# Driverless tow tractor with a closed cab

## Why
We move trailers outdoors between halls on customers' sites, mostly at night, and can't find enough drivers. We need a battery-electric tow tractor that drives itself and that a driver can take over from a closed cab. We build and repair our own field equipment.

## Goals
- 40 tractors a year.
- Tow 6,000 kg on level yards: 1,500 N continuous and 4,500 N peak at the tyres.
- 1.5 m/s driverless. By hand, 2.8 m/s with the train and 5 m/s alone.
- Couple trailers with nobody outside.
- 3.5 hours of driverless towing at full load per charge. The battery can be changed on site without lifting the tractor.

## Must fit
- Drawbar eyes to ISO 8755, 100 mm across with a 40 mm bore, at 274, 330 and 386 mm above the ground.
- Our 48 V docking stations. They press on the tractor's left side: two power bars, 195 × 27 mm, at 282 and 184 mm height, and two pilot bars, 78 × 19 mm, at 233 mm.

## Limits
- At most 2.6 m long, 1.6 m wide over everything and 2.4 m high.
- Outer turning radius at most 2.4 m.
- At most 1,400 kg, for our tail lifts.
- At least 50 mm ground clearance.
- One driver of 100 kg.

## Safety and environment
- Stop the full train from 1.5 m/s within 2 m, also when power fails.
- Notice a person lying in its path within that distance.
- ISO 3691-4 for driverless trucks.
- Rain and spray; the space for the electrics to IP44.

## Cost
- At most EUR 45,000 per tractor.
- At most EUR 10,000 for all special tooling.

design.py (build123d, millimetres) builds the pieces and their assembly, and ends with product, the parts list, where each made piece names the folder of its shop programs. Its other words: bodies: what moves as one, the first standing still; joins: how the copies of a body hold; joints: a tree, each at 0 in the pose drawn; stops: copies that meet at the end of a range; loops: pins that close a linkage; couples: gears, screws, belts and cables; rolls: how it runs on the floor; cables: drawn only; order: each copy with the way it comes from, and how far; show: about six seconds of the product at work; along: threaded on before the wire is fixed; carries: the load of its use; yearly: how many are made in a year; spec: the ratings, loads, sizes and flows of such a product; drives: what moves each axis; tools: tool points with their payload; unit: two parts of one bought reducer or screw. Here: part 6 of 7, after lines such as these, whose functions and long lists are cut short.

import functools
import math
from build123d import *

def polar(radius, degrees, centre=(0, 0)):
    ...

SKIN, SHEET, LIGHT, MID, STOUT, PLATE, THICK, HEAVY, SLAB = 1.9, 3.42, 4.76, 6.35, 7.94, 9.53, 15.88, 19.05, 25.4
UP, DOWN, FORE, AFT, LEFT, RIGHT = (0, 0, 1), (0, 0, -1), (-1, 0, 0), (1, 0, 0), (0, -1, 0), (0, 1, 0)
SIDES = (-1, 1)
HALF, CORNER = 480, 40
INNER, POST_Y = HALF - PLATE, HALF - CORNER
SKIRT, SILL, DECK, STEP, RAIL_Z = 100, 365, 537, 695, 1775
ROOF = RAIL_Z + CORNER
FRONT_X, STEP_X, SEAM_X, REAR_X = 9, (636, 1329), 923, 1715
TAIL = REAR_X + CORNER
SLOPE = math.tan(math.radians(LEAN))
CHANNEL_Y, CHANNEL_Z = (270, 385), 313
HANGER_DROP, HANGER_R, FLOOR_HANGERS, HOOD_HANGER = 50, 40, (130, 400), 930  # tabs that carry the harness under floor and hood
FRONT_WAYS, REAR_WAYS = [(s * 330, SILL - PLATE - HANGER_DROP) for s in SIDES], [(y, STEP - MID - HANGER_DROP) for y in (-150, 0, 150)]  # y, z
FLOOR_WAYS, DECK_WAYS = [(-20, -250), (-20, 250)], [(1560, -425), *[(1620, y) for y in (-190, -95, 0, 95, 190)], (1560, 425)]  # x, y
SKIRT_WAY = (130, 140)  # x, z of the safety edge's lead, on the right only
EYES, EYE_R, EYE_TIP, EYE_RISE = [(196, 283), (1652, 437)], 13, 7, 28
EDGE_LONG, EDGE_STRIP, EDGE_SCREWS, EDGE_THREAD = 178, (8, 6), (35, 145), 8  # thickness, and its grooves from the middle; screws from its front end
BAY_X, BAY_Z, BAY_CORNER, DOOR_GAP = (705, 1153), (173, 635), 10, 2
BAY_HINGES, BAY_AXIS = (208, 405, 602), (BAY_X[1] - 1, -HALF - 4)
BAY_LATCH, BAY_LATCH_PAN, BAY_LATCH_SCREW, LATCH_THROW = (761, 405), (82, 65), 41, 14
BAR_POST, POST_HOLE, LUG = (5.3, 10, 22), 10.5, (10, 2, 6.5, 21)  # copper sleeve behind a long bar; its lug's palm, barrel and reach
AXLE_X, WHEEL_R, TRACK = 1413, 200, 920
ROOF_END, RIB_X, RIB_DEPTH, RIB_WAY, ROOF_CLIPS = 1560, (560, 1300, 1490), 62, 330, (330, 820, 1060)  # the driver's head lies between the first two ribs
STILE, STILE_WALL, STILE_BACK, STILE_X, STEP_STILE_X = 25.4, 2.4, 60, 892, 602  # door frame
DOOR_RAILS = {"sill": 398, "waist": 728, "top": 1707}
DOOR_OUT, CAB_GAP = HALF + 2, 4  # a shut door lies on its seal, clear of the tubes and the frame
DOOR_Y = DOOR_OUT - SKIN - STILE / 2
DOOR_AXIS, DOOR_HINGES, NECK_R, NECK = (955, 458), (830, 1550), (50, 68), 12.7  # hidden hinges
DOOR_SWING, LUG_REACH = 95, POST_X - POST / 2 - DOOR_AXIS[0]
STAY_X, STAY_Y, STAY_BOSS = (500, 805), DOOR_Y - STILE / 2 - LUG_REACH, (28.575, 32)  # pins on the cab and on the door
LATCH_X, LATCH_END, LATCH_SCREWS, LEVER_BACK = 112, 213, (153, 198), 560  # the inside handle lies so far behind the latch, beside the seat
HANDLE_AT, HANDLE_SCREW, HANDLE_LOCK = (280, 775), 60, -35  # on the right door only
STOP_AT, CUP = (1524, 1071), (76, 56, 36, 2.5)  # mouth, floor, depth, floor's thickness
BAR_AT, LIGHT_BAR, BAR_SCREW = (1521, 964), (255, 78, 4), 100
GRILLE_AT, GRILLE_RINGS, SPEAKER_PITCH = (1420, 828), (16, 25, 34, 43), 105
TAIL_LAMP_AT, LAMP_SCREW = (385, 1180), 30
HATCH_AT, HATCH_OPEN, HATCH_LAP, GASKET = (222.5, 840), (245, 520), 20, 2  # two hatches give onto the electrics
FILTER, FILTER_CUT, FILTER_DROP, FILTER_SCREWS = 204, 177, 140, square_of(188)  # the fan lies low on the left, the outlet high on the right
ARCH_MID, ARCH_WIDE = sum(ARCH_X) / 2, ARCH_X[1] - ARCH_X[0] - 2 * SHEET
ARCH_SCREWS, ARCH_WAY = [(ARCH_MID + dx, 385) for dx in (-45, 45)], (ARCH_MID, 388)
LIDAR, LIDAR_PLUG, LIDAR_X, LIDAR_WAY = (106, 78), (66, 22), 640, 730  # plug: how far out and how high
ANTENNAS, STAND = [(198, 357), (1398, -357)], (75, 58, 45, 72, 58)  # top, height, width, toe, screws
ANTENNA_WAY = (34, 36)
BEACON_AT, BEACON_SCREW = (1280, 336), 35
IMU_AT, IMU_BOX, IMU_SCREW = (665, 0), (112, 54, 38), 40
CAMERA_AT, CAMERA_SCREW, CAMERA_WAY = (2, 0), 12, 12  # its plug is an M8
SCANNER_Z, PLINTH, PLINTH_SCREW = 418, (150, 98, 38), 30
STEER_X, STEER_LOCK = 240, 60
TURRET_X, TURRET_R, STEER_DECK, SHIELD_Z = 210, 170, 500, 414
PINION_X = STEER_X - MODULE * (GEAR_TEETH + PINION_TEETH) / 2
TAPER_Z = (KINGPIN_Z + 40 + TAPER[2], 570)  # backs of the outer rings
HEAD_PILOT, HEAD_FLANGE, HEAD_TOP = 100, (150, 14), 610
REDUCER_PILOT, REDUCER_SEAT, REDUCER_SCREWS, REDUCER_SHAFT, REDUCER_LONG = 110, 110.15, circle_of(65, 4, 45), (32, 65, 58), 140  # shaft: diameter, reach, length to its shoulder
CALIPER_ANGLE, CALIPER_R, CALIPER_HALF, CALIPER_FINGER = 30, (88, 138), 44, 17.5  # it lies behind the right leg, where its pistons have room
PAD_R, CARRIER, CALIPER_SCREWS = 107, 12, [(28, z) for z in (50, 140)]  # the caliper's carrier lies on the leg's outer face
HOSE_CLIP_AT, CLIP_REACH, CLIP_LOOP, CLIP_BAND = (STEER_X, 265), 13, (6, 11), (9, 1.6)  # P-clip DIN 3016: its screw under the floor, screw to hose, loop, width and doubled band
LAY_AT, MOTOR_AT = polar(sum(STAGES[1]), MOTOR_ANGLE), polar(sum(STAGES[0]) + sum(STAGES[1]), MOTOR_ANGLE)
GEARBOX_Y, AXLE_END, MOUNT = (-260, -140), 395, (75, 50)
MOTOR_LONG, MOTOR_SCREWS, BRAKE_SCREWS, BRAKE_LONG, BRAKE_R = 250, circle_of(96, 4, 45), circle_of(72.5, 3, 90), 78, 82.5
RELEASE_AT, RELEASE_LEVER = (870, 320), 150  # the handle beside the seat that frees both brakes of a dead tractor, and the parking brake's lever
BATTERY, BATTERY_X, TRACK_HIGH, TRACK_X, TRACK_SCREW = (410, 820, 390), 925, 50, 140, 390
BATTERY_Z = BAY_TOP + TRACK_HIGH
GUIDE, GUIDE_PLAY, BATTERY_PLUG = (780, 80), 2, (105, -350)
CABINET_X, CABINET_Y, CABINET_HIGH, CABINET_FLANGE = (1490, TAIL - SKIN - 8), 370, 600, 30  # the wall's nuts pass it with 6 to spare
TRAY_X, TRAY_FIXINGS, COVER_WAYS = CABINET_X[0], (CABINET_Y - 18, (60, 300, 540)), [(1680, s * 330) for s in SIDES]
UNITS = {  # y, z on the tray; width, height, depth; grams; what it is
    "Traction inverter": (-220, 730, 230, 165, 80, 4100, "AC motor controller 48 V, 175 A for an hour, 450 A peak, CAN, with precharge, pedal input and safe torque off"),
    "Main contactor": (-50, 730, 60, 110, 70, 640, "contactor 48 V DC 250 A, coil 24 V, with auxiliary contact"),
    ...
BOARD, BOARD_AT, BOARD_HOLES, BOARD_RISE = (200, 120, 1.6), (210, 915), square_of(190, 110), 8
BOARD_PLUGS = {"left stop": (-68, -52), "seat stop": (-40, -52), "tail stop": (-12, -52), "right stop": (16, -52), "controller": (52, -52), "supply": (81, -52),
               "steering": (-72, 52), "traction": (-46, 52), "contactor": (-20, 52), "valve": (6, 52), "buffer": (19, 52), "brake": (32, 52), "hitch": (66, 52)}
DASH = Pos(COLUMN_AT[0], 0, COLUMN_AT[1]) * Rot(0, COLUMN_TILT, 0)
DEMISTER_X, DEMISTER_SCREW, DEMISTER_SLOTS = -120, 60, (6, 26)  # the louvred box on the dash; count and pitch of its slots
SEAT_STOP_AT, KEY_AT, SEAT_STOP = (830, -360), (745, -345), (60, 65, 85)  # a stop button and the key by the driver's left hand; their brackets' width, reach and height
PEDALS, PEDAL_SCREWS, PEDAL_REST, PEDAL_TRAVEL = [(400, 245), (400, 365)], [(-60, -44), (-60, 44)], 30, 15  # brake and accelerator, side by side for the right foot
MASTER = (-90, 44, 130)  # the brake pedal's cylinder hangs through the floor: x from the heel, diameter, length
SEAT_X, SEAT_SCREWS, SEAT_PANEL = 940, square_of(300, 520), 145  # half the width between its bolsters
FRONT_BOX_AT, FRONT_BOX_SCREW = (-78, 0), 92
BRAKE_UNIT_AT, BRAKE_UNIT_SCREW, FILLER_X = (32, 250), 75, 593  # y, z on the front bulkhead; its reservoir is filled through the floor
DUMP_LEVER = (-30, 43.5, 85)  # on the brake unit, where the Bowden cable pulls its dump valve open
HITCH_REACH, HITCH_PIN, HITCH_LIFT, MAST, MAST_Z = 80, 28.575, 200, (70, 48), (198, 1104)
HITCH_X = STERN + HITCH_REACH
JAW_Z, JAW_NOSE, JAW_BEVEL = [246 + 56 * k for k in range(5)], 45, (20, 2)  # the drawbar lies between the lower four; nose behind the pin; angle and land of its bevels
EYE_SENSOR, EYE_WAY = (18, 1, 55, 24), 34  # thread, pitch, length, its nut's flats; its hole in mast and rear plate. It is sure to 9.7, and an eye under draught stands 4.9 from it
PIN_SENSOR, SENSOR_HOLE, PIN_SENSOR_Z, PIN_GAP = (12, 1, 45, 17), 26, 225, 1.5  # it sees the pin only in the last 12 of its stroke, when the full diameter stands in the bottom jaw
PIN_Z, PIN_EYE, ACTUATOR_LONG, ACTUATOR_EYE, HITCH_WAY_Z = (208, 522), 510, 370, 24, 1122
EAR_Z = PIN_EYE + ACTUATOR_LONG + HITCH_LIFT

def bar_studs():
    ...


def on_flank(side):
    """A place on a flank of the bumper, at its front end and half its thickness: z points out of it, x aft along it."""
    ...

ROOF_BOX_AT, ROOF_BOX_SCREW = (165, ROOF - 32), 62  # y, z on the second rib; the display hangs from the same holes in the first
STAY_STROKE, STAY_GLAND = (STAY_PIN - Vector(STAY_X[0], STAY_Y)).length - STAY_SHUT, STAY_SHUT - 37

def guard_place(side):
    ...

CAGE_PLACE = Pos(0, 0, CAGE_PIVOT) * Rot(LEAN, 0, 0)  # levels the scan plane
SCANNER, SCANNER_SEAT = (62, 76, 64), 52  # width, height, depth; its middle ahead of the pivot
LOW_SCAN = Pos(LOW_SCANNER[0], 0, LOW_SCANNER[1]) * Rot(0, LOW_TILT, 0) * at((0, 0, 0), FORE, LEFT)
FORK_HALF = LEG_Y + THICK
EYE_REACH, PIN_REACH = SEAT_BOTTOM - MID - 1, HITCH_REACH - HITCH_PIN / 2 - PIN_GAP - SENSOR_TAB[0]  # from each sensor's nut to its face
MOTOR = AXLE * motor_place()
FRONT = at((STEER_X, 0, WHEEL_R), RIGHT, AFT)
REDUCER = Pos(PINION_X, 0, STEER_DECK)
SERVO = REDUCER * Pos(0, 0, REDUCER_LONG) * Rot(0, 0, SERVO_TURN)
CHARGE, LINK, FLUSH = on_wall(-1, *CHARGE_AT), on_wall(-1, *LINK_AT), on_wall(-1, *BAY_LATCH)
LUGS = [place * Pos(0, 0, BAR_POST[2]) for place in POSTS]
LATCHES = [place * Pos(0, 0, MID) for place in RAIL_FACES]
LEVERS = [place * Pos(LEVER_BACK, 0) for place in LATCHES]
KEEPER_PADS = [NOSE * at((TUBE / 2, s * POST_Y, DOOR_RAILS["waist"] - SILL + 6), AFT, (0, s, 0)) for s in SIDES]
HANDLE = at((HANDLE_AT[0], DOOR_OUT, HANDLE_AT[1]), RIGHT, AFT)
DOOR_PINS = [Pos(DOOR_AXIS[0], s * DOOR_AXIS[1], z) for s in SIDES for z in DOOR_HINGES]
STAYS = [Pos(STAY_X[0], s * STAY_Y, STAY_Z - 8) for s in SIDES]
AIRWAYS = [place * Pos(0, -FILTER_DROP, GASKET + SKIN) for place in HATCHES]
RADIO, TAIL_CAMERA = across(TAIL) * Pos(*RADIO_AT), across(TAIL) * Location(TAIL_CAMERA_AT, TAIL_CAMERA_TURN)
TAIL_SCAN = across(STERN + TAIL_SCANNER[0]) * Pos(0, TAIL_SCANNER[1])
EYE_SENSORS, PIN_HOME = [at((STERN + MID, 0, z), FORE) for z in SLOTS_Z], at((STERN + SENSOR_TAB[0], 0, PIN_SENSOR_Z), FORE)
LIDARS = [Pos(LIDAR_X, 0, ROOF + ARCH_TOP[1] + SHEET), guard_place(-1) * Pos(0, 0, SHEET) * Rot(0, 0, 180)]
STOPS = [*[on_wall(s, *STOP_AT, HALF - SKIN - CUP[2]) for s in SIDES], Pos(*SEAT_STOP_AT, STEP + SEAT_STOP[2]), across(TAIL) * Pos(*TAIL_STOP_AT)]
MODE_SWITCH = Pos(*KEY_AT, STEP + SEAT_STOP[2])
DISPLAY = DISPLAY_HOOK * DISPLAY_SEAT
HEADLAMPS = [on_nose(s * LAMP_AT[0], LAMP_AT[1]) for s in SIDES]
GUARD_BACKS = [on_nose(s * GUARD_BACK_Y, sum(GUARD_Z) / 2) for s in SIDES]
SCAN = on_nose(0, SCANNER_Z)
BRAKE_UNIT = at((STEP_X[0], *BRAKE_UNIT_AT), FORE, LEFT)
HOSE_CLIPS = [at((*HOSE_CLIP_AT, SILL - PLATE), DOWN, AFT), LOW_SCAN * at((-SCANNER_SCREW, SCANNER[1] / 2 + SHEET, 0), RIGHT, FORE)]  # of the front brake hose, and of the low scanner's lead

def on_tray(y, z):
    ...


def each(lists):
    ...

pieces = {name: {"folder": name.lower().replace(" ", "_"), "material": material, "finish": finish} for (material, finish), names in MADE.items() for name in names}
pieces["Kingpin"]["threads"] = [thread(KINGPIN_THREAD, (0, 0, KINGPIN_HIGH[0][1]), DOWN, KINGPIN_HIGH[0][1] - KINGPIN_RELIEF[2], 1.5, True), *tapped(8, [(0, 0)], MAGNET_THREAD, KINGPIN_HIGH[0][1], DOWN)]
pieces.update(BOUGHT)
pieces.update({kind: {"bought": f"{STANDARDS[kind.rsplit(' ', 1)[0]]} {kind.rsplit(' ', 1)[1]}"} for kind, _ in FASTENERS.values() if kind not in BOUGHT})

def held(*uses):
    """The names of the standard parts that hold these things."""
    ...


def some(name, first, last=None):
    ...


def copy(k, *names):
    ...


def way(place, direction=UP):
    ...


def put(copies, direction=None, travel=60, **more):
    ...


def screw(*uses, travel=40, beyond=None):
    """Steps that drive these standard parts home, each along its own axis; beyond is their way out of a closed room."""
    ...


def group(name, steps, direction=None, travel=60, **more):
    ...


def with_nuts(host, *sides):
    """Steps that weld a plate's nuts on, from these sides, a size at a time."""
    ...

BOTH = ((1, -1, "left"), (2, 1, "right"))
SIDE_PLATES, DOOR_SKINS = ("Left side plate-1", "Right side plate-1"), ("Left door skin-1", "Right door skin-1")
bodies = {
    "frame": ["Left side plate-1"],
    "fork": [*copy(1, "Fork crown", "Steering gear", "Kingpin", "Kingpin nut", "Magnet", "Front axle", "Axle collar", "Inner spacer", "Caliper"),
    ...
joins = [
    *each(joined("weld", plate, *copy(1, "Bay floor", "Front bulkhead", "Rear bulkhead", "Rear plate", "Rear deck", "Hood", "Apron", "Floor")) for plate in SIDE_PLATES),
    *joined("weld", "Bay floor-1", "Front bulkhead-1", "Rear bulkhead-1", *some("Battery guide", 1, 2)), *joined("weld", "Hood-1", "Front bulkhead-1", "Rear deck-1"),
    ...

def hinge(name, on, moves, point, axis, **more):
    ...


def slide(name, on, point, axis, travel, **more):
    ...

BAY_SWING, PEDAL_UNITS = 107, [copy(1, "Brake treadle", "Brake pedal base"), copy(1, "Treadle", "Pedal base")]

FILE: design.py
joints = [
    hinge("steering", "frame", "fork", (STEER_X, 0, TAPER_Z[0]), UP, range=[-STEER_LOCK, STEER_LOCK]),
    hinge("front wheel", "fork", "front wheel", FRONT.position, LEFT),
    hinge("pinion", "frame", "pinion", REDUCER.position, UP),
    hinge("servo rotor", "frame", "servo rotor", SERVO.position, UP),
    *[hinge(f"{hand} wheel", "frame", f"{hand} wheel", (AXLE_X, s * (AXLE_END - 19), WHEEL_R), LEFT) for k, s, hand in BOTH],
    hinge("layshaft", "frame", "layshaft", (AXLE_X + LAY_AT[0], sum(GEARBOX_Y) / 2, WHEEL_R + LAY_AT[1]), LEFT),
    hinge("motor rotor", "frame", "motor rotor", MOTOR.position, LEFT),
    slide("hitch pin", "frame", (HITCH_X, 0, JAW_Z[-1]), UP, HITCH_LIFT),
    hinge("battery door", "frame", "battery door", (*BAY_AXIS, BAY_HINGES[1]), UP, range=[0, BAY_SWING], after={"battery latch": LATCH_THROW}, holds_by=["Flush latch bolt-1", SIDE_PLATES[0]]),
    slide("battery latch", "battery door", (FLUSH * Pos(-35, 0, -13)).position, AFT, LATCH_THROW, holds_by=["Flush latch bolt-1", "Flush latch-1"]),
    *[hinge(f"{hand} door", "frame", f"{hand} door", DOOR_PINS[2 * k - 2].position, (0, 0, -s), range=[0, DOOR_SWING], after={f"{hand} latch": LATCH_THROW}, holds_by=copy(k, "Door latch bolt", "Keeper")) for k, s, hand in BOTH],
    *[slide(f"{hand} latch", f"{hand} door", (LATCHES[k - 1] * Pos(LATCH_X, 0, 16)).position, AFT, LATCH_THROW, holds_by=copy(k, "Door latch bolt", "Door latch")) for k, s, hand in BOTH],
    *[hinge(f"{hand} stay tube", "frame", f"{hand} stay tube", STAYS[k - 1].position, (0, 0, s)) for k, s, hand in BOTH],
    *[slide(f"{hand} stay rod", f"{hand} stay tube", (STAYS[k - 1] * Pos(STAY_GLAND, 0)).position, AFT, STAY_STROKE, range=[-1.4, STAY_STROKE]) for k, s, hand in BOTH],
    hinge("steering wheel", "frame", "steering wheel", (DASH * Pos(0, 0, 100)).position, way(DASH), holds_by=["Steering wheel-1", "Column-1"]),
    *[hinge(name, "frame", name, (*p, SILL + 24), LEFT, range=[0, PEDAL_TRAVEL], holds_by=unit) for name, p, unit in zip(("brake pedal", "drive pedal"), PEDALS, PEDAL_UNITS)],
]


def door_steps(k, s, hand):
    inside, outside = (0, -s, 0), (0, s, 0)
    return [put(DOOR_SKINS[k - 1]), *[put(name, inside) for name in [*copy(k, "Front stile", "Sill rail", "Step stile", "Waist rail", "Top rail", "Rear stile", "Latch pad"), f"Latch pad-{k + 2}", f"Hinge lug-{k + 4}"]],
            put(some("Rail sleeve", 2 * k - 1, 2 * k), inside), put(some("Hinge arm", 2 * k - 1, 2 * k), inside, 100), put(some("Hinge bush", 2 * k - 1, 2 * k), DOWN, 20),
            put(f"Door bead-{k}", in_place="poured"), put(f"Door glass-{k}", inside, 100), put(f"Door seal-{k}", inside, 100), put(f"Inside handle-{k}", inside), *screw(f"{hand} lever"),
            *([put("Door handle-1", outside), *screw("handle")] if s > 0 else []),
            *group(f"{hand} mirror", [put(f"Mirror foot-{k}"), put(f"Mirror arm-{k}", outside), put(f"Mirror-{k}", DOWN, 80)], outside), *screw(f"{hand} mirror", f"{hand} mirror nuts", travel=50)]


frame_steps = [
    put("Bay floor-1"), put(some("Battery guide", 1, 2), UP), put("Front bulkhead-1", FORE), put("Rear bulkhead-1", AFT), put([*some("Bulkhead lug", 1, 2), "Panhard lug-1"], AFT),
    put(SIDE_PLATES[0], LEFT, 150), put(SIDE_PLATES[1], RIGHT, 150), put("Rear plate-1", AFT),
    put(some("Axle channel", 1, 2), UP, 420), put("Rear deck-1", UP, 200), *group("hood", [*with_nuts("Hood-1", DOWN, DOWN), put(some("Cable hanger", 5, 7), DOWN), put(some("Stop bracket", 1, 2), UP)], UP, 200),
    put("Apron-1", FORE, 100), put(some("Bumper lug", 1, 3), DOWN), put("Floor-1", UP, 400), put(some("Cable hanger", 1, 4), DOWN, 260),
    put("Turret-1", UP), put("Gear shield-1", UP, 80), *group("steering deck", [put("Steering deck-1"), put(some("Steering stop", 1, 2), DOWN)], UP), put("Door stop-1", LEFT),
    *each(group(f"{hand} cabinet side", with_nuts(f"Cabinet side-{k}", AFT), UP) for k, s, hand in BOTH), put("Cabinet cover-1", UP),
    *each([put(f"Cover band-{k}", (0, s, 0)), put(f"Cover rim-{k}", (0, s, 0))] for k, s, hand in BOTH),
]
cab_steps = [
    put("Roof-1"), put("Roof rib-3", DOWN, 300), *group("front rib", with_nuts("Roof rib-1", FORE), DOWN, 300), *group("middle rib", with_nuts("Roof rib-2", FORE), DOWN, 300),
    *each([put(name, (0, s, 0), 120) for name in copy(k, "Roof rail", "Rear pillar", "Front pillar")] for k, s, hand in BOTH), put(some("Door post", 1, 2), DOWN),
    put(some("Pillar foot", 1, 4) + some("Post foot", 1, 2) + some("Stay boss", 1, 2), DOWN), put(some("Hinge lug", 1, 4), FORE), put(some("Keeper pad", 1, 2), AFT),
    *group("nose", [put("Nose-1"), put("Nose doubler-1", AFT, 200)], FORE, 200), *group("rear wall", [put("Rear wall-1"), *screw("wall nuts", travel=15)], AFT),
    *each(group(f"{hand} quarter", [put(f"Quarter panel-{k}"), put(f"Stop cup-{k}", (0, -s, 0))], (0, s, 0), 100) for k, s, hand in BOTH),
    *[put(f"Seam seal-{k}", path=[[0, -s * 2, 0], [-30, 0, 0], [0, s * 60, 0]]) for k, s, hand in BOTH], put(some("Cab pin", 1, 2), DOWN),
    put(some("Keeper", 1, 2), way(KEEPER_PADS[0])), *screw("keeper washers", "left keeper", "right keeper"), put(some("Roof clip", 1, len(ROOF_CLIPS)), DOWN, 1500),
    put(some("Rib grommet", 1, 3), path=[[-25, 0, 0], [0, 0, -1500]]), put(some("Skin grommet", 1, 2), UP, 20), put("Skin grommet-3", AFT, 20), put("Skin grommet-4", way(SCAN), 20),
    put(["Windscreen bead-1", "Rear bead-1", *some("Quarter bead", 1, 2)], in_place="poured"),
    put("Windscreen-1", path=[[10, 0, 0], [-1500 * SLOPE, 0, -1500]]), put("Rear glass-1", path=[[-120, 0, 0], [0, 0, -1300]]),
    *each([put(f"Quarter glass-{k}", (0, -s, 0), 200), put(f"Light bar-{k}", (0, s, 0)), put(f"Stop button-{k}", (0, s, 0)), put(f"Stop contacts-{k}", (0, -s, 0)),
           put(copy(k, "Headlamp", "Headlamp lens"), way(HEADLAMPS[k - 1])), put(f"Tail lamp-{k}", AFT)] for k, s, hand in BOTH),
    put(["Radio antenna-1", "Camera-2", "Stop button-4"], AFT), put("Stop contacts-4", FORE), *screw("tail camera", beyond=[0, 0, -1400]),
    *screw("light bars", beyond=[0, 0, -700]), *[put(f"Speaker-{k}", (0, -s, 0), 100) for k, s, hand in BOTH], *screw("speakers"), *screw("lamps", travel=70, beyond=[0, 0, -1400]), put("Roof box-1", DOWN, 100), *screw("roof box"),
    *group("display", [put("Display bracket-1"), put("Display-1", way(DISPLAY)), *screw("display")], DOWN, 100), *screw("display bracket", travel=80, beyond=[0, 0, -1400]),
    put(copy(1, "Beacon base", "Beacon dome"), UP), put(["Inertial unit-1", "Camera-1"], UP), *screw("roof units"),
    *group("arch", [put("Arch back-1"), put(some("Arch foot", 1, 2), FORE), put(["Arch soffit-1", *some("Arch flank", 1, 2)], FORE), put("Arch front-1", FORE), put("Arch top-1", UP), put("Lidar pad-1", UP),
                    put("Sheet grommet-1", UP, 40), *screw("roof dowel", "roof diamond"), put("Lidar-1", UP), *screw("roof lidar", travel=120)], UP), *screw("arch"), put("Long grommet-1", DOWN, 20),
    *each(group(f"{hand} antenna", [put(f"Antenna stand-{k}"), put(f"Antenna-{k}", UP), put(held("antennas")[k - 1], DOWN, 80)], UP) for k, s, hand in BOTH), *screw("stands", "stand nuts"),
    *each(group(f"{hand} guard", [put(f"Guard floor-{k}"), *(screw("corner dowel", "corner diamond") if s < 0 else []), put(f"Guard back-{k}", UP), put(f"{hand.title()} guard wall-1", UP), put(f"Guard hood-{k}", UP),
                                  *([put("Lidar-2", path=[[0, 0, 15], [150 * v for v in way(guard_place(-1), AFT)]]), *screw("corner lidar")] if s < 0 else [])], way(GUARD_BACKS[k - 1])) for k, s, hand in BOTH),
    *screw("left guard", "right guard"), put("Long grommet-2", way(GUARD_BACKS[0], DOWN), 20), put("Scanner plinth-1", way(SCAN)), put("Scanner fork-1", way(SCAN)), put("Sheet grommet-2", way(SCAN)), *screw("plinth", "plinth nuts", travel=70),
    *group("scanner", [put("Scanner cage-1"), put("Scanner-1", AFT, 110), *screw("scanner")], FORE), *screw("cage"),
    *each([*group(f"{hand} door", door_steps(k, s, hand), turn={"at": list(DOOR_PINS[2 * k - 2].position), "axis": [0, 0, -s], "angle": 90}, path=[[-90, 0, 0], [0, s * 150, 0]]),
           put(some("Hinge pin", 2 * k - 1, 2 * k), path=[[0, 0, 32], [0, -s * 150, 0], [0, 0, -1400]]),
           put(copy(k, "Stay tube", "Stay rod"), path=[[0, -s * 150, 0], [0, 0, -1400]]), put(some("Hinge pin", 2 * k + 3, 2 * k + 4), path=[[0, 0, -40], [0, -s * 150, 0], [0, 0, -1400]]),
           put(copy(k, "Door latch", "Door latch bolt"), path=[[0, -s * 80, 0], [0, 0, -500]]), *screw(f"{hand} latch", beyond=[0, 0, -500])] for k, s, hand in BOTH),
]
fork_steps = [
    put("Fork crown-1"), put(some("Fork leg", 1, 2), DOWN), put("Steering gear-1", UP), *screw("gear pin"), put("Kingpin-1", UP), *screw("kingpin", travel=70),
    *group("front wheel", [put("Front hub-1"), put(copy(1, "Hub bearing outer", "Hub bearing inner"), LEFT), put("Inner spacer-1", RIGHT, 130), put(copy(2, "Hub bearing outer", "Hub bearing inner"), RIGHT),
                           *[put(f"{name}-{k}", (0, s, 0)) for name in ("Hub seal", "Outer spacer") for k, s, hand in BOTH],
                           put("Brake disc-1", RIGHT), *screw("disc"), put(copy(1, "Tyre", "Rim"), LEFT, 150), *screw("front wheel")], DOWN, 300),
    put("Front axle-1", LEFT, 270), put("Axle collar-1", RIGHT), *screw("axle nut"), put("Caliper-1", AFT, 200), *screw("caliper"),
]
axle_steps = [
    put([*copy(1, "Axle housing", "Input pinion", "Layshaft", "Differential", "Left half shaft", "Right half shaft"), *some("Axle bearing", 1, 2), *some("Axle seal", 1, 2)]),
    put(["Motor stator-1", "Motor rotor-1", *some("Motor bearing", 1, 2)], RIGHT), *screw("motor"), put(["Parking brake-1", "Brake rotor-1"], RIGHT, 110), *screw("parking brake", travel=100),
    put("Motor encoder-1", RIGHT), *screw("motor encoder"), *each(group(f"{hand} beam", [put(f"Axle beam-{k}"), put(f"Beam lug-{k}", DOWN)], UP, 140) for k, s, hand in BOTH), *screw("beams"),
]
order = [
    {"group": "frame", "steps": frame_steps}, put("@frame"),
    put(some("Plate grommet", 1, 5), FORE, 25), put(some("Plate grommet", 6, 14), UP, 25), put(some("Plate grommet", 15, 21), FORE, 25), put(some("Rib grommet", 4, 5), UP, 25),
    put("Skirt grommet-1", RIGHT, 25), put("Floor plug-1", UP, 25), put(["Floor mat-1", "Pedal mat-1"], UP, 400), put("Crown wiper-1", DOWN, 400), put("Grease nipple-1", FORE, 25), put("Release handle-1", UP, 40),
    put(some("Axle mount", 1, 4), DOWN, 260),
    *[put(held("mount nuts")[2 * k - 2:2 * k], path=[[0, 0, 32], [0, -s * 80, 0], [0, 0, -400]]) for k, s, hand in BOTH], *group("axle", axle_steps, DOWN, 400), *screw("axle"),
    put("Axle rod-3", DOWN, 200), *screw("panhard rod", travel=70), put(some("Axle rod", 1, 2), DOWN, 120), *screw("trailing rods", travel=70),
    *each([put(copy(k + 1, "Tyre", "Rim"), (0, s, 0), 200), *screw(f"{hand} wheel"), put(f"Marker lamp-{k}", (0, -s, 0), 30)] for k, s, hand in BOTH),
    *group("head", [put("Head tube-1"), put("Taper cup-1", DOWN), put("Taper cup-2", UP), put("Taper cone-1", DOWN), put("Kingpin seal-1", DOWN)], UP), *screw("head tube"),
    *group("fork", fork_steps, DOWN, 560), put("Taper cone-2", UP), put("Kingpin nut-1", UP), put("Magnet-1", UP), put("Head cap-1", UP), *screw("head cap"), put("Steering encoder-1", UP), *screw("steering encoder"),
    *group("steering drive", [put(copy(1, "Reducer case", "Reducer output", "Reducer input")), put("Steering pinion-1", DOWN, 80), put("End plate-1", DOWN), *screw("pinion")], UP, 100), *screw("reducer"),
    put(["Servo stator-1", "Servo rotor-1"], UP), *screw("servo"), put("Brake unit-1", DOWN, 260), *screw("brake unit"), put("Hose clip-1", DOWN, 260), *screw("hose clip"),
    *group("charge plate", [put("Charge plate-1"), put(some("Long bar", 1, 2) + some("Short bar", 1, 2), LEFT), *screw("bars")], LEFT), *screw("charge washers", "charge plate"),
    *[put(some(name, 1, 2), path=[[0, 50, 0], [0, 0, -300]]) for name in ("Bar post", "Cable lug")], *screw("lug washers", "lugs"), put("Optical link-1", LEFT), *screw("link"),
    put(some("Roller track", 1, 2), path=[[0, 0, 50], [0, -950, 0]]), *screw("tracks", travel=80, beyond=[0, -950, 0]), put("Battery keeper-2", path=[[0, 0, 70], [0, -1000, 0]]), *screw("far keeper", travel=130, beyond=[0, -1000, 0]),
    *group("tray", [put("Tray-1"), put(copy(1, *UNITS), AFT), *screw("units"), put(some("Board spacer", 1, 4), AFT), put("Stop board-1", AFT), *screw("board")], path=[[-100, 0, 0], [0, 0, 620]]), *screw("tray"),
    put("Front box-1", UP, 200), *screw("front box"), *[put(unit, UP, 200) for unit in PEDAL_UNITS], *screw("pedals"),
    *group("console", [*with_nuts("Console back-1", way(DASH, DOWN)),
                       *each(group(f"{hand} console side", [put(f"Console side-{k}"), *screw(f"{hand} console nuts", travel=15)], (0, s, 0)) for k, s, hand in BOTH), put("Console front-1", FORE),
                       put("Demister-1", way(DASH)), *screw("demister"), put(["Column-1", "Steering wheel-1"], way(DASH)), *screw("column")], UP, 300), *screw("console"),
    *[put(f"Console cover-{k}", (0, s, 0)) for k, s, hand in BOTH], *screw("console covers"),  # once the leads are drawn in through the slot and plugged
    put("Seat-1", UP), *screw("seat"), put(["Stop button-3", "Key switch-1"], UP), put(["Stop contacts-3", "Key contacts-1"], path=[[0, 0, -20], [0, -150, 0]]), put(some("Post shim", 1, 2), UP),
    *group("cab", cab_steps, UP, 1100), *screw("pillar washers", "pillars"), *screw("post washers", "posts", travel=120, beyond=[0, -950, 0]),
    *each(group(f"{hand} hatch", [put(f"Hatch-{k}"), *screw(f"{hand} hatch nuts", travel=15), put(f"Hatch gasket-{k}", FORE), put(unit, AFT, 100)], AFT, 100)
          for (k, s, hand), unit in zip(BOTH, ("Filter fan-1", "Outlet filter-1"))), *screw("filters", "hatches"),
    *group("tail scanner", [put("Scanner shelf-1"), put("Shelf grommet-1", AFT, 20), put("Scanner-2", AFT, 100), *screw("tail scanner")], AFT), *screw("shelf", travel=100),
    *group("hitch", [put("Hitch mast-1"), *[put(f"Hitch {name}-{k}", AFT, 130) for k in (1, 2, 3) for name in ("jaw", "backstop")],  # from the bottom up, each welded before the next hides its seam
                     put(some("Hitch jaw", 4, 5) + some("Hitch ear", 1, 2), AFT, 130), put("Sensor tab-1", DOWN),
                     put([*some("Eye sensor", 1, 3), "Pin sensor-1"], FORE, 100)], AFT), *screw("hitch", travel=130),
    put("Hitch pin-1", UP, 280), put(["Actuator-1", "Actuator rod-1"], AFT, 80), *screw("actuator", "actuator nut", travel=60), put("Release pin-1", LEFT, 50),
    *group("bumper", [put("Bumper-1"), put("Contact strip-1", FORE), *[put(f"Edge strip-{k}", way(on_flank(s))) for k, s, hand in BOTH], *screw("edge strips", "bumper corners")], FORE, 300), *screw("bumper"),
    *group("low scanner", [put("Scanner hanger-1"), put("Scanner-3", DOWN, 100), put("Hose clip-2", UP), *screw("low scanner", "lead clip")], DOWN, 100), *screw("scanner hanger"),
    *[put(f"Cover face-{k}", (0, s, 0)) for k, s, hand in BOTH], *screw("wheel covers"),
    put("Battery-1", LEFT, 950), put("Battery keeper-1", path=[[0, 0, 70], [0, -150, 0]]), *screw("near keeper", travel=130, beyond=[0, -150, 0]), *screw("battery"),
    *group("battery door", [put("Battery door-1"), put(["Flush latch-1", "Flush latch bolt-1"], RIGHT), *screw("flush latch"),
                            *[put(copy(k, "Hinge door leaf", "Hinge frame leaf"), LEFT) for k in (1, 2, 3)], *screw("door leaves")],
           turn={"at": [BAY_X[0], -HALF, 0], "axis": list(DOWN), "angle": 16}, path=[[20, -5.7, 0], [0, -80, 0]]), *screw("frame leaves"),
]


# ================================================================ wiring
def cable(d, *corners, finish="black rubber"):
    """A cable along corners, bent at four diameters. A corner is a point on the frame, or (body, point)."""
    owners = [c[0] if isinstance(c[0], str) else "frame" for c in corners]
    points = [Vector(*(c[1] if isinstance(c[0], str) else c)) for c in corners]
    ways = [(b - a).normalized() for a, b in zip(points, points[1:])]
    through = [(owners[0], points[0], ways[0])]
    for owner, point, a, b in zip(owners[1:], points[1:], ways, ways[1:]):
        half = math.radians(a.get_angle(b)) / 2
        if half < 0.02:
            through.append((owner, point, a))
            continue
        leg, sag = 4 * d * math.tan(half), 4 * d * (1 / math.cos(half) - 1)
        through += [(owner, point - a * leg, a), *([(owner, point + (b - a).normalized() * sag, (a + b).normalized())] if half > 0.5 else []), (owner, point + b * leg, b)]
    through.append((owners[-1], points[-1], ways[-1]))
    return {"d": d, "finish": finish, "through": [[owner, [round(v, 2) for v in point], [round(v, 4) for v in heading]] for owner, point, heading in through]}


def spot(place, *point):
    return tuple((place * Pos(*point)).position)


def socket(unit, dy, z, dx=0):
    """Out of a unit's socket, and down to z."""
    y, middle, wide, high, deep = UNITS[unit][:5]
    x = TRAY_X + deep / 2 + 2 + dx
    return [(x, y + dy, middle + 22 - high / 2), (x, y + dy, z)]


def plug(name, x=TRAY_X + 60, dy=0):
    """Out of a terminal of the stop board, and aft to x."""
    _, y, z = start = spot(on_tray(*BOARD_AT), BOARD_PLUGS[name][0] + dy, BOARD_PLUGS[name][1], BOARD_RISE + BOARD[2])
    return [start, (x, y, z)]


def link(d, start, end, x, finish="black rubber"):
    """A lead between two units, behind their faces at x."""
    return cable(d, *start, (x, *start[-1][1:]), (x, *end[-1][1:]), *end[::-1], finish=finish)


def strap(d, start, end, finish="black rubber"):
    """A lead between two units of one row, under them."""
    return cable(d, *start, *end[::-1], finish=finish)


def down_deck(k, lane, start, low):
    """From a unit across the cabinet, and down through the deck to low."""
    x, y = DECK_WAYS[k][0] + LANES[lane][1], DECK_WAYS[k][1] + LANES[lane][0]
    return [*start, (x, y, start[-1][2]), (x, y, low)]


def over_battery(k, lane, y_from, low):
    """From under the rear deck, up and through the rear bulkhead."""
    dy, dz = LANES[lane]
    return [(1255 + dz, y_from, low), (1255 + dz, REAR_WAYS[k][0] + dy, REAR_WAYS[k][1] + dz)]


def to_front(j, lane):
    """On through the hood's hanger, down before the battery and toward the front bulkhead."""
    (dy, dz), (y, z) = LANES[lane], REAR_WAYS[j + 1]
    return [(HOOD_HANGER - 30, y + dy, z + dz), (695 - dz, FRONT_WAYS[j][0] + dy, z + dz), under_floor(j, lane, 695 - dz)]


def under_floor(j, lane, x):
    return (x, FRONT_WAYS[j][0] + LANES[lane][0], FRONT_WAYS[j][1] - LANES[lane][1])


def trunk(j, lane, start):
    """From a unit under the deck, over the battery and through the front bulkhead, on the left (0) or the right (1)."""
    run = down_deck(3 + j, lane, start, 485 - LANES[lane][1])
    return [*run, *over_battery(j + 1, lane, *run[-1][1:]), *to_front(j, lane)]


def up_floor(j, lane, top):
    """Through the floor's hangers, and up through the floor to top."""
    last = under_floor(j, lane, FLOOR_HANGERS[0] - 30)
    x, y = FLOOR_WAYS[j][0] - LANES[lane][1], FLOOR_WAYS[j][1] + LANES[lane][0]
    return [last, (x, y, last[2]), (x, y, top)]


def to_front_box(j, lane):
    """Up through the floor and into the front box's side."""
    (dy, dz), s = LANES[lane], SIDES[j]
    x, top = FRONT_BOX_AT[0] - s * dy, SILL + 42 + dz
    return [*up_floor(j, lane, top), (x, s * 150, top), (x, s * 80, top)]


def into_front_box(dx, y, z):
    return [(FRONT_BOX_AT[0] + dx, y, z), (FRONT_BOX_AT[0] + dx, y, SILL + 60)]


def in_console(s, k):
    """Through the console's slot, and up inside it."""
    x, y, z = 200 + 12 * (k % 2), s * (66 + 10 * (k // 2)), STEER_DECK + 49 + 22 * (k % 2)
    return [(-12, y, z), (x, y, z), (x, y, 700 + 12 * k)]


def console_trunk(k, start, end):
    """A lead of its own from a unit to something in the console."""
    rise = in_console(-1, k)
    return cable(5, *trunk(0, 2 + k, start), *up_floor(0, 2 + k, rise[0][2]), *rise, *end)


def demister_lead():
    """From the front box into the console, and up under the dash."""
    rise = in_console(1, 0)
    return cable(5, *into_front_box(20, *rise[0][1:])[::-1], *rise[1:], (*rise[-1][:2], 880), spot(DASH, DEMISTER_X, 0, -60), spot(DASH, DEMISTER_X, 0, 0))


def servo_lead(k, d, z):
    """From the steering drive into the console, to a socket of the servo motor."""
    y, level = -66 - 12 * k, STEER_DECK + 60
    return cable(d, *trunk(0, k, socket("Steering drive", 18 * k - 9, 825)), *up_floor(0, k, level), (-20, y, level), (PINION_X - y + 10, y, level),
                 (PINION_X - y + 10, y - 10, STEER_DECK + REDUCER_LONG + z), spot(SERVO, 0, 52, z))


def charge_lead(k, start, finish):
    """From a unit to the lug behind a long bar."""
    end, x = spot(LUGS[k], LUG[3], 0, LUG[2] / 2), STEP_X[0] - 36 - 16 * k
    return cable(7, *trunk(0, 5 + k, start), under_floor(0, 5 + k, x), (x, *end[1:]), end, finish=finish)


def battery_lead(d, lane, start, deck_way, finish="black rubber"):
    run, x = down_deck(deck_way, lane, start, 470), BATTERY_X + BATTERY_PLUG[0] - 2 * LANES[lane][0]
    rise = over_battery(0, lane, *run[-1][1:])
    _, y, z = rise[-1]
    return cable(d, *run, *rise, (x, y, z), (x, BATTERY_PLUG[1], z), (x, BATTERY_PLUG[1], BATTERY_Z + BATTERY[2] + 20), finish=finish)


def motor_lead(k):
    x, y, _ = end = spot(MOTOR, 24 * (k - 1), -112, 160)
    return cable(10, *down_deck(2, k, socket("Traction inverter", 22 * k - 10, 620), 452), (x, y, 452), end, finish="#e0701c rubber")


def tail_lead(d, deck_way, lane, dy, end, x):
    """From the safety controller through the rear plate, to a sensor behind it."""
    return cable(d, *down_deck(deck_way, lane, socket("Safety controller", dy, 815), 490), (x, end[1], 490), (x, *end[1:]), end)


def down_cover(d, s, dy, start, end):
    """From the rear wall down through the cabinet's cover, to a unit."""
    x, y = COVER_WAYS[s > 0][0], COVER_WAYS[s > 0][1] + dy
    return cable(d, start, (x, y, start[2]), (x, y, end[-1][2]), *end[::-1])


def through_side(s, k, y=400, unit="Body controller", dy=None):
    """Through the slot in a side of the cabinet, to a unit."""
    x, end = 1578 + 14 * k, socket(unit, s * (10 + 10 * k) if dy is None else dy, SLOT_Z)
    return [(x, s * y, SLOT_Z), (x, end[0][1], SLOT_Z), *end[::-1]]


def stop_lead(name, *start):
    """From a stop button through a side of the cabinet, to the stop board."""
    (x, y, _), end = start[-1], plug(name, start[-1][0])
    return cable(5, *start, (x, y, SLOT_Z - 14), (x, end[0][1], SLOT_Z - 14), *end[::-1])


def along_hood(s, k, end, *start):
    """From a control beside the seat, aft along the hood and through a side of the cabinet, to a unit."""
    x, inner, outer, low, high = 1662 + 7 * k, s * (326 - 7 * k), s * (405 + 7 * k), STEP + 8, SLOT_Z - 7
    return cable(4, *start, (start[-1][0] + 60, inner, low), (1380, inner, low), (1450, outer, low), (x, outer, low), (x, outer, high), (x, end[0][1], high), (1600, *end[-1][1:]), *end[::-1])


def release_cable(dx, *run):
    """A Bowden cable from under the release handle."""
    x, y = RELEASE_AT[0] + dx, RELEASE_AT[1]
    return cable(5, (x, y, STEP - 24), (x, y, run[0][2]), *run)


def in_roof(k):
    """Where the roof's k-th lead lies in ribs and clips: y, z."""
    return polar(8, 60 * k, (RIB_WAY, ROOF_BOX_AT[1]))


def into_roof_box(k, x):
    y, z = in_roof(k)
    return [(x, y, z), (x, ROOF_BOX_AT[0] + 52, z)]


def roof_lead(d, k, start, join):
    """Down through the roof, into the bundle at join, and aft to the roof box."""
    (x, y, _), (lane, z) = start[-1], in_roof(k)
    return cable(d, *start, (x, y, z), *([(join, lane, z)] if join else []), *into_roof_box(k, RIB_X[1] + 36 + 9 * k))


def roof_trunk(k, start):
    """From a unit out of the cabinet, up behind the right quarter window and along the roof."""
    x, y, z, (lane, top) = 1592 + 14 * k, 420 + 9 * k, SLOT_Z + 15, in_roof(2 * k)
    return cable(6, *start, (x, 330, start[-1][2]), (x, 330, z), (x, y, z), (1645, y, 1000), (1645, lane + 52, 1690), (1570, lane, top), *into_roof_box(2 * k, RIB_X[1] + 86 + 9 * k))


def off_nose(place, dx, y):
    """From behind the nose down to the front box."""
    return [spot(place, 0, 0, 0), spot(place, 0, 0, -36), *into_front_box(dx, y, SILL + 110)]


def door_lead(s, door):
    """Along the waist rail and the swan neck, and up the hinge's line, where it twists."""
    y, z, (x, axis) = s * (DOOR_Y - STILE / 2 - 20), DOOR_RAILS["waist"], DOOR_AXIS
    on_door = [(LATCH_X + 33, y, z), (LATCH_END + 20, y, z), (LATCH_END + 80, y, z + 24), (x - 140, y, z + 24), (x - 80, y, z), (x - 42, s * 400, z), (x, s * 400, z), (x, s * axis, z)]
    return cable(4, *[(door, p) for p in on_door], (x, s * axis, z + 65), (x, s * 412, z + 65), (1592, s * 412, z + 65), *through_side(s, 1, 412))


def in_clip(k, along):
    return spot(HOSE_CLIPS[k], CLIP_REACH, along, CLIP_LOOP[1] / 2)


def front_hose():
    """Through the floor's hanger to its clip, and from there in a loop of 400 to a fitting of 45 degrees on the caliper."""
    port, lane, clip = spot(BRAKE_UNIT, -58, -30, 58), under_floor(1, 6, FLOOR_HANGERS[1] + 50), in_clip(0, -30)
    (x, z), y, out = polar(PAD_R, CALIPER_ANGLE, (STEER_X, WHEEL_R)), FORK_HALF + CARRIER, 80
    return cable(6, port, (port[0], lane[1], port[2]), lane, under_floor(1, 6, FLOOR_HANGERS[1] - 20), (FLOOR_HANGERS[1] - 70, clip[1], lane[2]), clip, in_clip(0, 40),
                 *[("fork", p) for p in ((STEER_X - 35, y + out, z - out), (x, y + out, z - out), (x, y, z))])


def bowden(door, *points):
    return cable(4, *[(door, p) for p in points])


SLOT_Z, RED = DECK + CABINET_HIGH / 2, "#b02018 rubber"
LANES = [(dy, dz) for dz in (0, -12, 12) for dy in (-12, 0, 12)]  # nine cables lie side by side in a large grommet
RELEASE_LANE = over_battery(2, 8, CHANNEL_Y[0] - 30, MOTOR.position.Z + RELEASE_LEVER)
STRIP_END = Pos(0, 0, SKIRT) * on_flank(1)
# Rails. The 48 V side floats: no pole lies on the frame. The minus leads meet on the inverter's stud.
#   48 V traction: battery 280 Ah, fuse 175 A, main contactor, 25 mm2, to the traction inverter (110 A rated, 330 A for seconds). The battery's BMS reports over CAN, through its plug.
#   48 V steering: fuse 40 A ahead of the main contactor, 6 mm2, to the steering drive (20 A, 60 A peak). The key wakes it; it steers without the 24 V.
#   48 V charge: the long bars, charge contactor, fuse 50 A, 40 A on 10 mm2. The contactor closes only when the short bars meet the station's pilot.
#   48 V key: fuse 5 A, out to the key switch and back in one lead. It wakes the converter and the steering drive, and precharges the inverter.
#   24 V control: fuse 20 A, converter, 25 A. Its fused outputs feed the stop board, brake buffer, body controller, computer, switch, receiver and fan, and by trunks the front and roof boxes.
#   24 V safe: stop board, 2 A, behind relays K1 and K2. Four stop buttons and the safety controller lie in both relays' coils. It holds the main contactor, holds the brake
#   unit's valve off and frees the inverter. Clamps of 30 V let these coils drop within 50 ms. K3 frees the steering drive, and a timer holds it 4 to 8 s longer.
#   24 V buffered: brake buffer, 1 kJ, of which a stop takes 0.6 at the most. It feeds the safety controller, the coils of K3 and K5 and, through K5, which is on the same timer, the parking brake's 2.1 A.
#   24 V hitch: 7 A through K4, which pulls in only on the safe rail and while the safety controller sees standstill, to the body controller's motor bridge.
# Drivers and inputs
#   traction motor: inverter, three motor leads; drive pedal: inverter; motor encoder: safety controller, which passes it on to the inverter and the steering drive; parking brake: stop board, lifted by the safety controller
#   steering servo and its encoder: steering drive, two servo leads; column: steering drive. A driver needs neither computer nor network
#   safety controller, each on a lead of its own: nose, low and tail scanners (OSSD), contact strip (8k2), kingpin encoder, the key's mode contacts, seat and belt, the three eye sensors,
#   the pin sensor, the actuator's upper end switch (wired straight through the body controller), the release handle. It passes the computer's commands on to the drives in automatic mode only
#   front box: demister, brake pedal's sensor, brake unit's pump and pressure switch, headlamps, corner lidar, optical link, pilot bars
#   roof box: display, roof lidar, inertial unit, front camera, beacon; both survey antennas pass through it to the receiver. Tail camera: switch. Radio antenna: receiver
#   body controller: hitch actuator, door latches, speakers, light bars, marker and tail lamps, charge contactor
#   brake pedal: two hoses to the brake unit, and from it one circuit to the front caliper and one to the axle's wet brake
#   release handle: one Bowden cable to the parking brake's lever and one to the brake unit's dump valve. A dead tractor then rolls at 250 N, and the pedal still brakes it
# Limits that the safety controller watches: 1.5 m/s driverless, and 0.3 in reverse; never over 0.11 g across at the kingpin's angle (0.85 m/s at full lock), which is half of what tips the tractor under full braking;
# and by hand, as the hitch stands. Pin home: 2.8 m/s, whatever the eye sensors say. Pin fully up: 5 m/s if the slots are empty, and 0.3 with an eye in one. Pin anywhere between, or
# a sensor at fault: no driving. So a lost eye never raises the speed. 'Coupled' is latched from the pin's coming home on an eye until it is lifted.
# A stop, or the loss of the 24 V, lets the accumulator brake through its limiters: 3700 N in front (740 N m) and 2100 N behind, which is also the most that the pedal gets.
# The spring brake (45 N m x 20 / 0.2 m = 4500 N) only parks: it falls at standstill, or if the encoder shows that the train isn't slowing, and after 8 s at the latest.
# Limits in the steering drive: 2.5 N m at the servo, which is at most 500 N m at the kingpin, and the angle by speed, for 0.11 g across (9 degrees at 2.8 m/s, 3 at 5).
# If the speed signal fails, the last angle limit stays while the tractor stops.
cables = [
    battery_lead(10, 2, socket("Main fuse", 22, 600), 5, RED), battery_lead(10, 0, socket("Traction inverter", -45, 600), 1), battery_lead(4, 1, socket("Traction inverter", -30, 590), 1),
    strap(10, socket("Main fuse", 10, 632), socket("Main contactor", 14, 632), RED), strap(10, socket("Main contactor", -14, 620), socket("Traction inverter", 70, 620), RED),
    *[motor_lead(k) for k in range(3)],
    charge_lead(0, socket("Charge contactor", -14, 605), RED), charge_lead(1, socket("Traction inverter", -70, 580), "black rubber"),
    strap(7, socket("Charge contactor", 14, 650), socket("Main fuse", -30, 650), RED),
    strap(5, socket("Main fuse", 32, 580), socket("Converter", -44, 580), RED), strap(5, socket("Traction inverter", -57, 560), socket("Converter", -36, 560)),
    link(6, socket("Main fuse", -20, 618), socket("Steering drive", 42, 822), 1592, RED), link(6, socket("Traction inverter", -84, 630), socket("Steering drive", 30, 822), 1600),
    strap(4, socket("Main fuse", -12, 570), socket("Traction inverter", 100, 570)), strap(4, socket("Main fuse", -4, 566), socket("Converter", -28, 566)),
    link(4, socket("Traction inverter", -94, 636), socket("Steering drive", -20, 812), 1588),
    cable(4, spot(AIRWAYS[0], 0, -FILTER_CUT / 2, -60), spot(AIRWAYS[0], 0, -150, -60), *socket("Converter", 44, HATCH_AT[1] - FILTER_DROP - 150)[::-1]),
    servo_lead(0, 8, 95), servo_lead(1, 6, 125),
    *[link(4, socket("Converter", 7 * k - 6, 640 - 6 * k), end, 1652 - 6 * k) for k, end in enumerate([
        plug("supply"), plug("hitch", dy=6), socket("Brake buffer", 28, 1006), socket("Body controller", 0, 806, -8), socket("Navigation computer", 90, 985), socket("Network switch", -50, 992),
        socket("Satellite receiver", 40, 999)])],
    link(4, plug("contactor"), socket("Main contactor", 0, 660, 12), 1590), link(4, plug("controller"), socket("Safety controller", 46, 850), 1590), link(4, plug("hitch", dy=-6), socket("Body controller", 0, 850, 10), 1596),
    link(4, socket("Brake buffer", -28, 999), socket("Safety controller", 52, 806), 1612), link(4, socket("Brake buffer", 0, 992), plug("buffer"), 1592),
    link(4, socket("Body controller", -64, 862), socket("Safety controller", 54, 862, 12), 1590),
    link(4, plug("steering"), socket("Steering drive", -30, 846), 1602), link(4, plug("traction"), socket("Traction inverter", 86, 640), 1596),
    link(4, socket("Safety controller", -52, 856), socket("Traction inverter", -104, 632), 1594), strap(4, socket("Safety controller", -46, 850), socket("Steering drive", 20, 850)),
    link(4, socket("Navigation computer", 40, 985), socket("Safety controller", -40, 850), 1600), link(4, socket("Navigation computer", 100, 978), socket("Body controller", 0, 856), 1604),
    strap(4, socket("Navigation computer", 70, 992), socket("Network switch", -30, 992)), strap(4, socket("Satellite receiver", -40, 1004), socket("Network switch", 60, 1004)),
    link(4, socket("Body controller", 64, 820), socket("Charge contactor", 0, 668, 12), 1595),
    cable(5, *down_deck(5, 0, plug("brake"), spot(MOTOR, 44, -70, 0)[2])),
    cable(5, *down_deck(5, 8, socket("Safety controller", 40, 822), MOTOR.position.Z), spot(MOTOR, 26, 0, MOTOR_LONG + BRAKE_LONG + 14)),
    along_hood(1, 0, socket("Safety controller", 34, 800, 14), (RELEASE_AT[0] + 10, RELEASE_AT[1], STEP + 25), (RELEASE_AT[0] + 40, RELEASE_AT[1], STEP + 25)),
    release_cable(3, (HOOD_HANGER - 30, *RELEASE_LANE[-1][1:]), *RELEASE_LANE[::-1], (MOTOR.position.X, RELEASE_LANE[0][1], RELEASE_LANE[0][2]), spot(MOTOR, 0, -RELEASE_LEVER, MOTOR_LONG + 46)),

    release_cable(-3, *to_front(1, 8)[1:], under_floor(1, 8, STEP_X[0] - DUMP_LEVER[2]), spot(BRAKE_UNIT, DUMP_LEVER[0] - 4, *DUMP_LEVER[1:])),
    *[tail_lead(4, 2, 6 + k, 16 + 6 * k, spot(place, 0, 0, EYE_SENSOR[2] - EYE_REACH), 1700 + 8 * k) for k, place in enumerate(EYE_SENSORS)],
    tail_lead(4, 1, 8, 2, spot(PIN_HOME, 0, 0, PIN_SENSOR[2] - PIN_REACH), 1680),
    tail_lead(6, 1, 7, 8, spot(TAIL_SCAN, 0, 0, -SCANNER[2] / 2), 1690),
    down_cover(5, -1, -5, spot(STOPS[3], 0, 0, -SKIN - 42), plug("tail stop", 1640)), down_cover(6, -1, 5, spot(RADIO, 0, 0, 0), socket("Satellite receiver", -20, 992)),
    down_cover(5, 1, 0, spot(TAIL_CAMERA, 0, 0, 0), socket("Network switch", 50, 998)),
    *[cable(7, *trunk(1, k, start), *to_front_box(1, k)) for k, start in enumerate([socket("Network switch", 20, 985), socket("Converter", -18, 605)])],
    cable(6, *trunk(1, 2, socket("Safety controller", -35, 836)), under_floor(1, 2, 70), in_clip(1, 40), in_clip(1, -8),  # the clip keeps the low scanner's lead off the tyre
          spot(LOW_SCAN, -42, 56, -60), spot(LOW_SCAN, 0, 20, -60), spot(LOW_SCAN, 0, 20, -SCANNER[2] / 2)),
    cable(6, *trunk(1, 3, socket("Safety controller", 0, 830)), *up_floor(1, 3, SCANNER_Z), (-119, 110, SCANNER_Z), spot(SCAN, 0, 0, -31), spot(SCAN, 0, 0, PLINTH[2] + 15),
          spot(SCAN * CAGE_PLACE, 0, 2, SCANNER_SEAT - SCANNER[2] / 2)),
    cable(4, *trunk(1, 4, socket("Safety controller", -7, 824)), under_floor(1, 4, 300), (SKIRT_WAY[0], 420, SKIRT_WAY[1]), (SKIRT_WAY[0], HALF + 20, SKIRT_WAY[1]), (60, HALF + 4.5, SKIRT + 15.5), (15, HALF + 4.5, SKIRT + 15.5),
          *[spot(STRIP_END, x, -EDGE_STRIP[1], z) for x, z in ((EDGE_LONG + 10, 2.5), (-18, 2.5), (-18, -16))]),
    cable(5, *trunk(1, 5, socket("Traction inverter", 54, 596)), *up_floor(1, 5, SILL + 28), (PEDALS[1][0] - 200, PEDALS[1][1], SILL + 28), (PEDALS[1][0] - 120, PEDALS[1][1], SILL + 28)),
    cable(5, *trunk(1, 6, plug("valve")), under_floor(1, 6, STEP_X[0] - 36), spot(BRAKE_UNIT, -140, 20, 36), spot(BRAKE_UNIT, -58, 20, 36)),
    console_trunk(0, socket("Steering drive", -42, 834), [spot(DASH, 0, 0, -60), spot(DASH, 0, 0, 0)]),
    console_trunk(1, socket("Safety controller", -14, 818), [(STEER_X, 0, 712), (STEER_X, 0, HEAD_TOP + 32)]),
    demister_lead(),
    *[along_hood(-1, k, end, spot(MODE_SWITCH, 0, 6 + 8 * k, -SHEET - 42), spot(MODE_SWITCH, 0, 6 + 8 * k, 8 - SEAT_STOP[2]))
      for k, end in enumerate([socket("Safety controller", -21, 812), socket("Main fuse", 3, 590)])],
    roof_trunk(0, socket("Network switch", 40, 992)), roof_trunk(1, socket("Satellite receiver", 0, 985)), roof_trunk(2, socket("Converter", -12, 630)),
    cable(5, (PEDALS[0][0] - 120, PEDALS[0][1], SILL + 25), (190, PEDALS[0][1], SILL + 25), (40, 160, SILL + 25), (0, 60, SILL + 25), (FRONT_BOX_AT[0] + 32, 60, SILL + 25)),
    *[cable(5, *off_nose(place, -20, s * 30)) for s, place in zip(SIDES, HEADLAMPS)],
    cable(6, spot(LIDARS[1], LIDAR_PLUG[0], 0, LIDAR_PLUG[1]), spot(LIDARS[1], 100, 0, LIDAR_PLUG[1]), spot(GUARD_BACKS[0], 0, 0, 35), *off_nose(GUARD_BACKS[0], -5, -60)[1:]),
    cable(6, spot(BRAKE_UNIT, -58, -10, 36), (STEP_X[0] - 36, 275, BRAKE_UNIT_AT[1] - 10), under_floor(1, 7, 470), *to_front_box(1, 7)),
    *[cable(4, start, (start[0], -410, start[2]), under_floor(0, 5 + k, start[0] - 50), *to_front_box(0, 5 + k))
      for k, start in enumerate([spot(LINK, 0, 0, 0), spot(CHARGE, *bar_studs()[5], -5), spot(CHARGE, *bar_studs()[7], -5)])],
    *[cable(6, (PEDALS[0][0] + MASTER[0] + MASTER[1] / 2, PEDALS[0][1], z), (STEP_X[0] - 60, PEDALS[0][1], z), spot(BRAKE_UNIT, -58, z - BRAKE_UNIT_AT[1], 60)) for z in (254, 274)],  # hoses of the pedal
    front_hose(),
    cable(6, spot(BRAKE_UNIT, -30, -45, 40), (STEP_X[0] - 40, 62, 175), (STEP_X[0] - 66, FRONT_WAYS[1][0], 175), under_floor(1, 7, STEP_X[0] - 66),  # rear brake hose
          *to_front(1, 7)[::-1], *over_battery(2, 7, REAR_WAYS[2][0], 400)[::-1], (AXLE_X, GEARBOX_Y[1] + 25, 400), (AXLE_X, GEARBOX_Y[1] + 25, WHEEL_R + 65)),
    bowden("right door", spot(HANDLE, HANDLE_LOCK, 0, 0), spot(HANDLE, HANDLE_LOCK, 0, -47), (LATCH_X + 17, DOOR_OUT - 47, HANDLE_AT[1]), spot(LATCHES[1], LATCH_X + 17, 18, 13)),
    roof_lead(6, 0, [spot(LIDARS[0], LIDAR_PLUG[0], 0, LIDAR_PLUG[1]), spot(LIDARS[0], LIDAR_WAY - LIDAR_X, 0, LIDAR_PLUG[1]), (LIDAR_WAY, 0, ROOF + 185), (ARCH_MID, 230, ROOF + 160), (*ARCH_WAY, ROOF + 60)], 770),
    roof_lead(6, 4, [(ANTENNAS[0][0] + ANTENNA_WAY[0], ANTENNAS[0][1] + ANTENNA_WAY[1], ROOF + STAND[1] + 20)], 300),
    roof_lead(5, 2, [(*CAMERA_AT, ROOF)], 290), roof_lead(5, 3, [(*IMU_AT, ROOF)], 780), roof_lead(5, 1, [(BEACON_AT[0], in_roof(1)[0], ROOF)], None),
    roof_lead(5, 5, [spot(DISPLAY, 0, 0, 0), spot(DISPLAY, 0, 0, -70)], 520),
    cable(6, *[(ANTENNAS[1][0] + ANTENNA_WAY[0], ANTENNAS[1][1] + ANTENNA_WAY[1], z) for z in (ROOF + STAND[1] + 20, ROOF_BOX_AT[1])],
          *[(RIB_X[1] + 90, y, ROOF_BOX_AT[1]) for y in (0, ROOF_BOX_AT[0] - 52)]),
    *each([
        stop_lead(f"{hand} stop", (STOP_AT[0] + 15, s * 412, STOP_AT[1]), (1662, s * 412, STOP_AT[1])),
        cable(4, (GRILLE_AT[0], s * (HALF - SKIN - 42), GRILLE_AT[1]), (GRILLE_AT[0], s * 400, GRILLE_AT[1]), *through_side(s, 0)),
        door_lead(s, f"{hand} door"),
        bowden(f"{hand} door", spot(LEVERS[k - 1], LATCH_X, -7 * s, 10), spot(LATCHES[k - 1], LATCH_X + 33, -7 * s, 12)),
        cable(4, (BAR_AT[0], s * HALF, BAR_AT[1]), (BAR_AT[0], s * 400, BAR_AT[1]), *through_side(s, 2)),
        cable(4, (EYES[1][0], s * (INNER - 14), EYES[1][1] + 11), (EYES[1][0], s * DECK_WAYS[-1][1], EYES[1][1] + 11), *[(*DECK_WAYS[3 + 3 * s], z) for z in (EYES[1][1] + 11, 600)], *through_side(s, 3)),
        cable(4, (TAIL, s * TAIL_LAMP_AT[0], TAIL_LAMP_AT[1]), (1634, s * TAIL_LAMP_AT[0], TAIL_LAMP_AT[1]), *through_side(s, 4)),
    ] for k, s, hand in BOTH),
    cable(4, (SEAT_X + 180, -150, STEP + 15), (1400, -150, STEP + 15), (1450, -388, STEP + 15), (1648, -388, STEP + 15), *through_side(-1, 5, 388, "Safety controller", -30)),
    stop_lead("seat stop", spot(STOPS[2], 0, 0, -SHEET - 42), (*SEAT_STOP_AT, STEP + 8), (930, -340, STEP + 8), (1380, -340, STEP + 8), (1450, -398, STEP + 8), (1655, -398, STEP + 8)),
    cable(6, (HITCH_X, 50, EAR_Z - 20), (HITCH_X, 50, HITCH_WAY_Z), (TAIL + 25, 0, HITCH_WAY_Z), (1660, 0, HITCH_WAY_Z), (1660, 0, SLOT_Z), *socket("Body controller", 60, SLOT_Z)[::-1]),
]
product = {
    "name": "Autonomous tow tractor",
    "yearly": 40,
    "pieces": pieces,
    "bodies": bodies,
    "joins": joins,
    "joints": joints,
    "loops": [{"between": [f"{hand} stay rod", f"{hand} door"], "at": [STAY_X[1], s * STAY_Y, STAYS[k - 1].position.Z], "axis": list(UP)} for k, s, hand in BOTH],
    "stops": [{"joint": f"{hand} door", "at": DOOR_SWING, "between": copy(k, "Stay rod", "Stay tube")} for k, s, hand in BOTH],
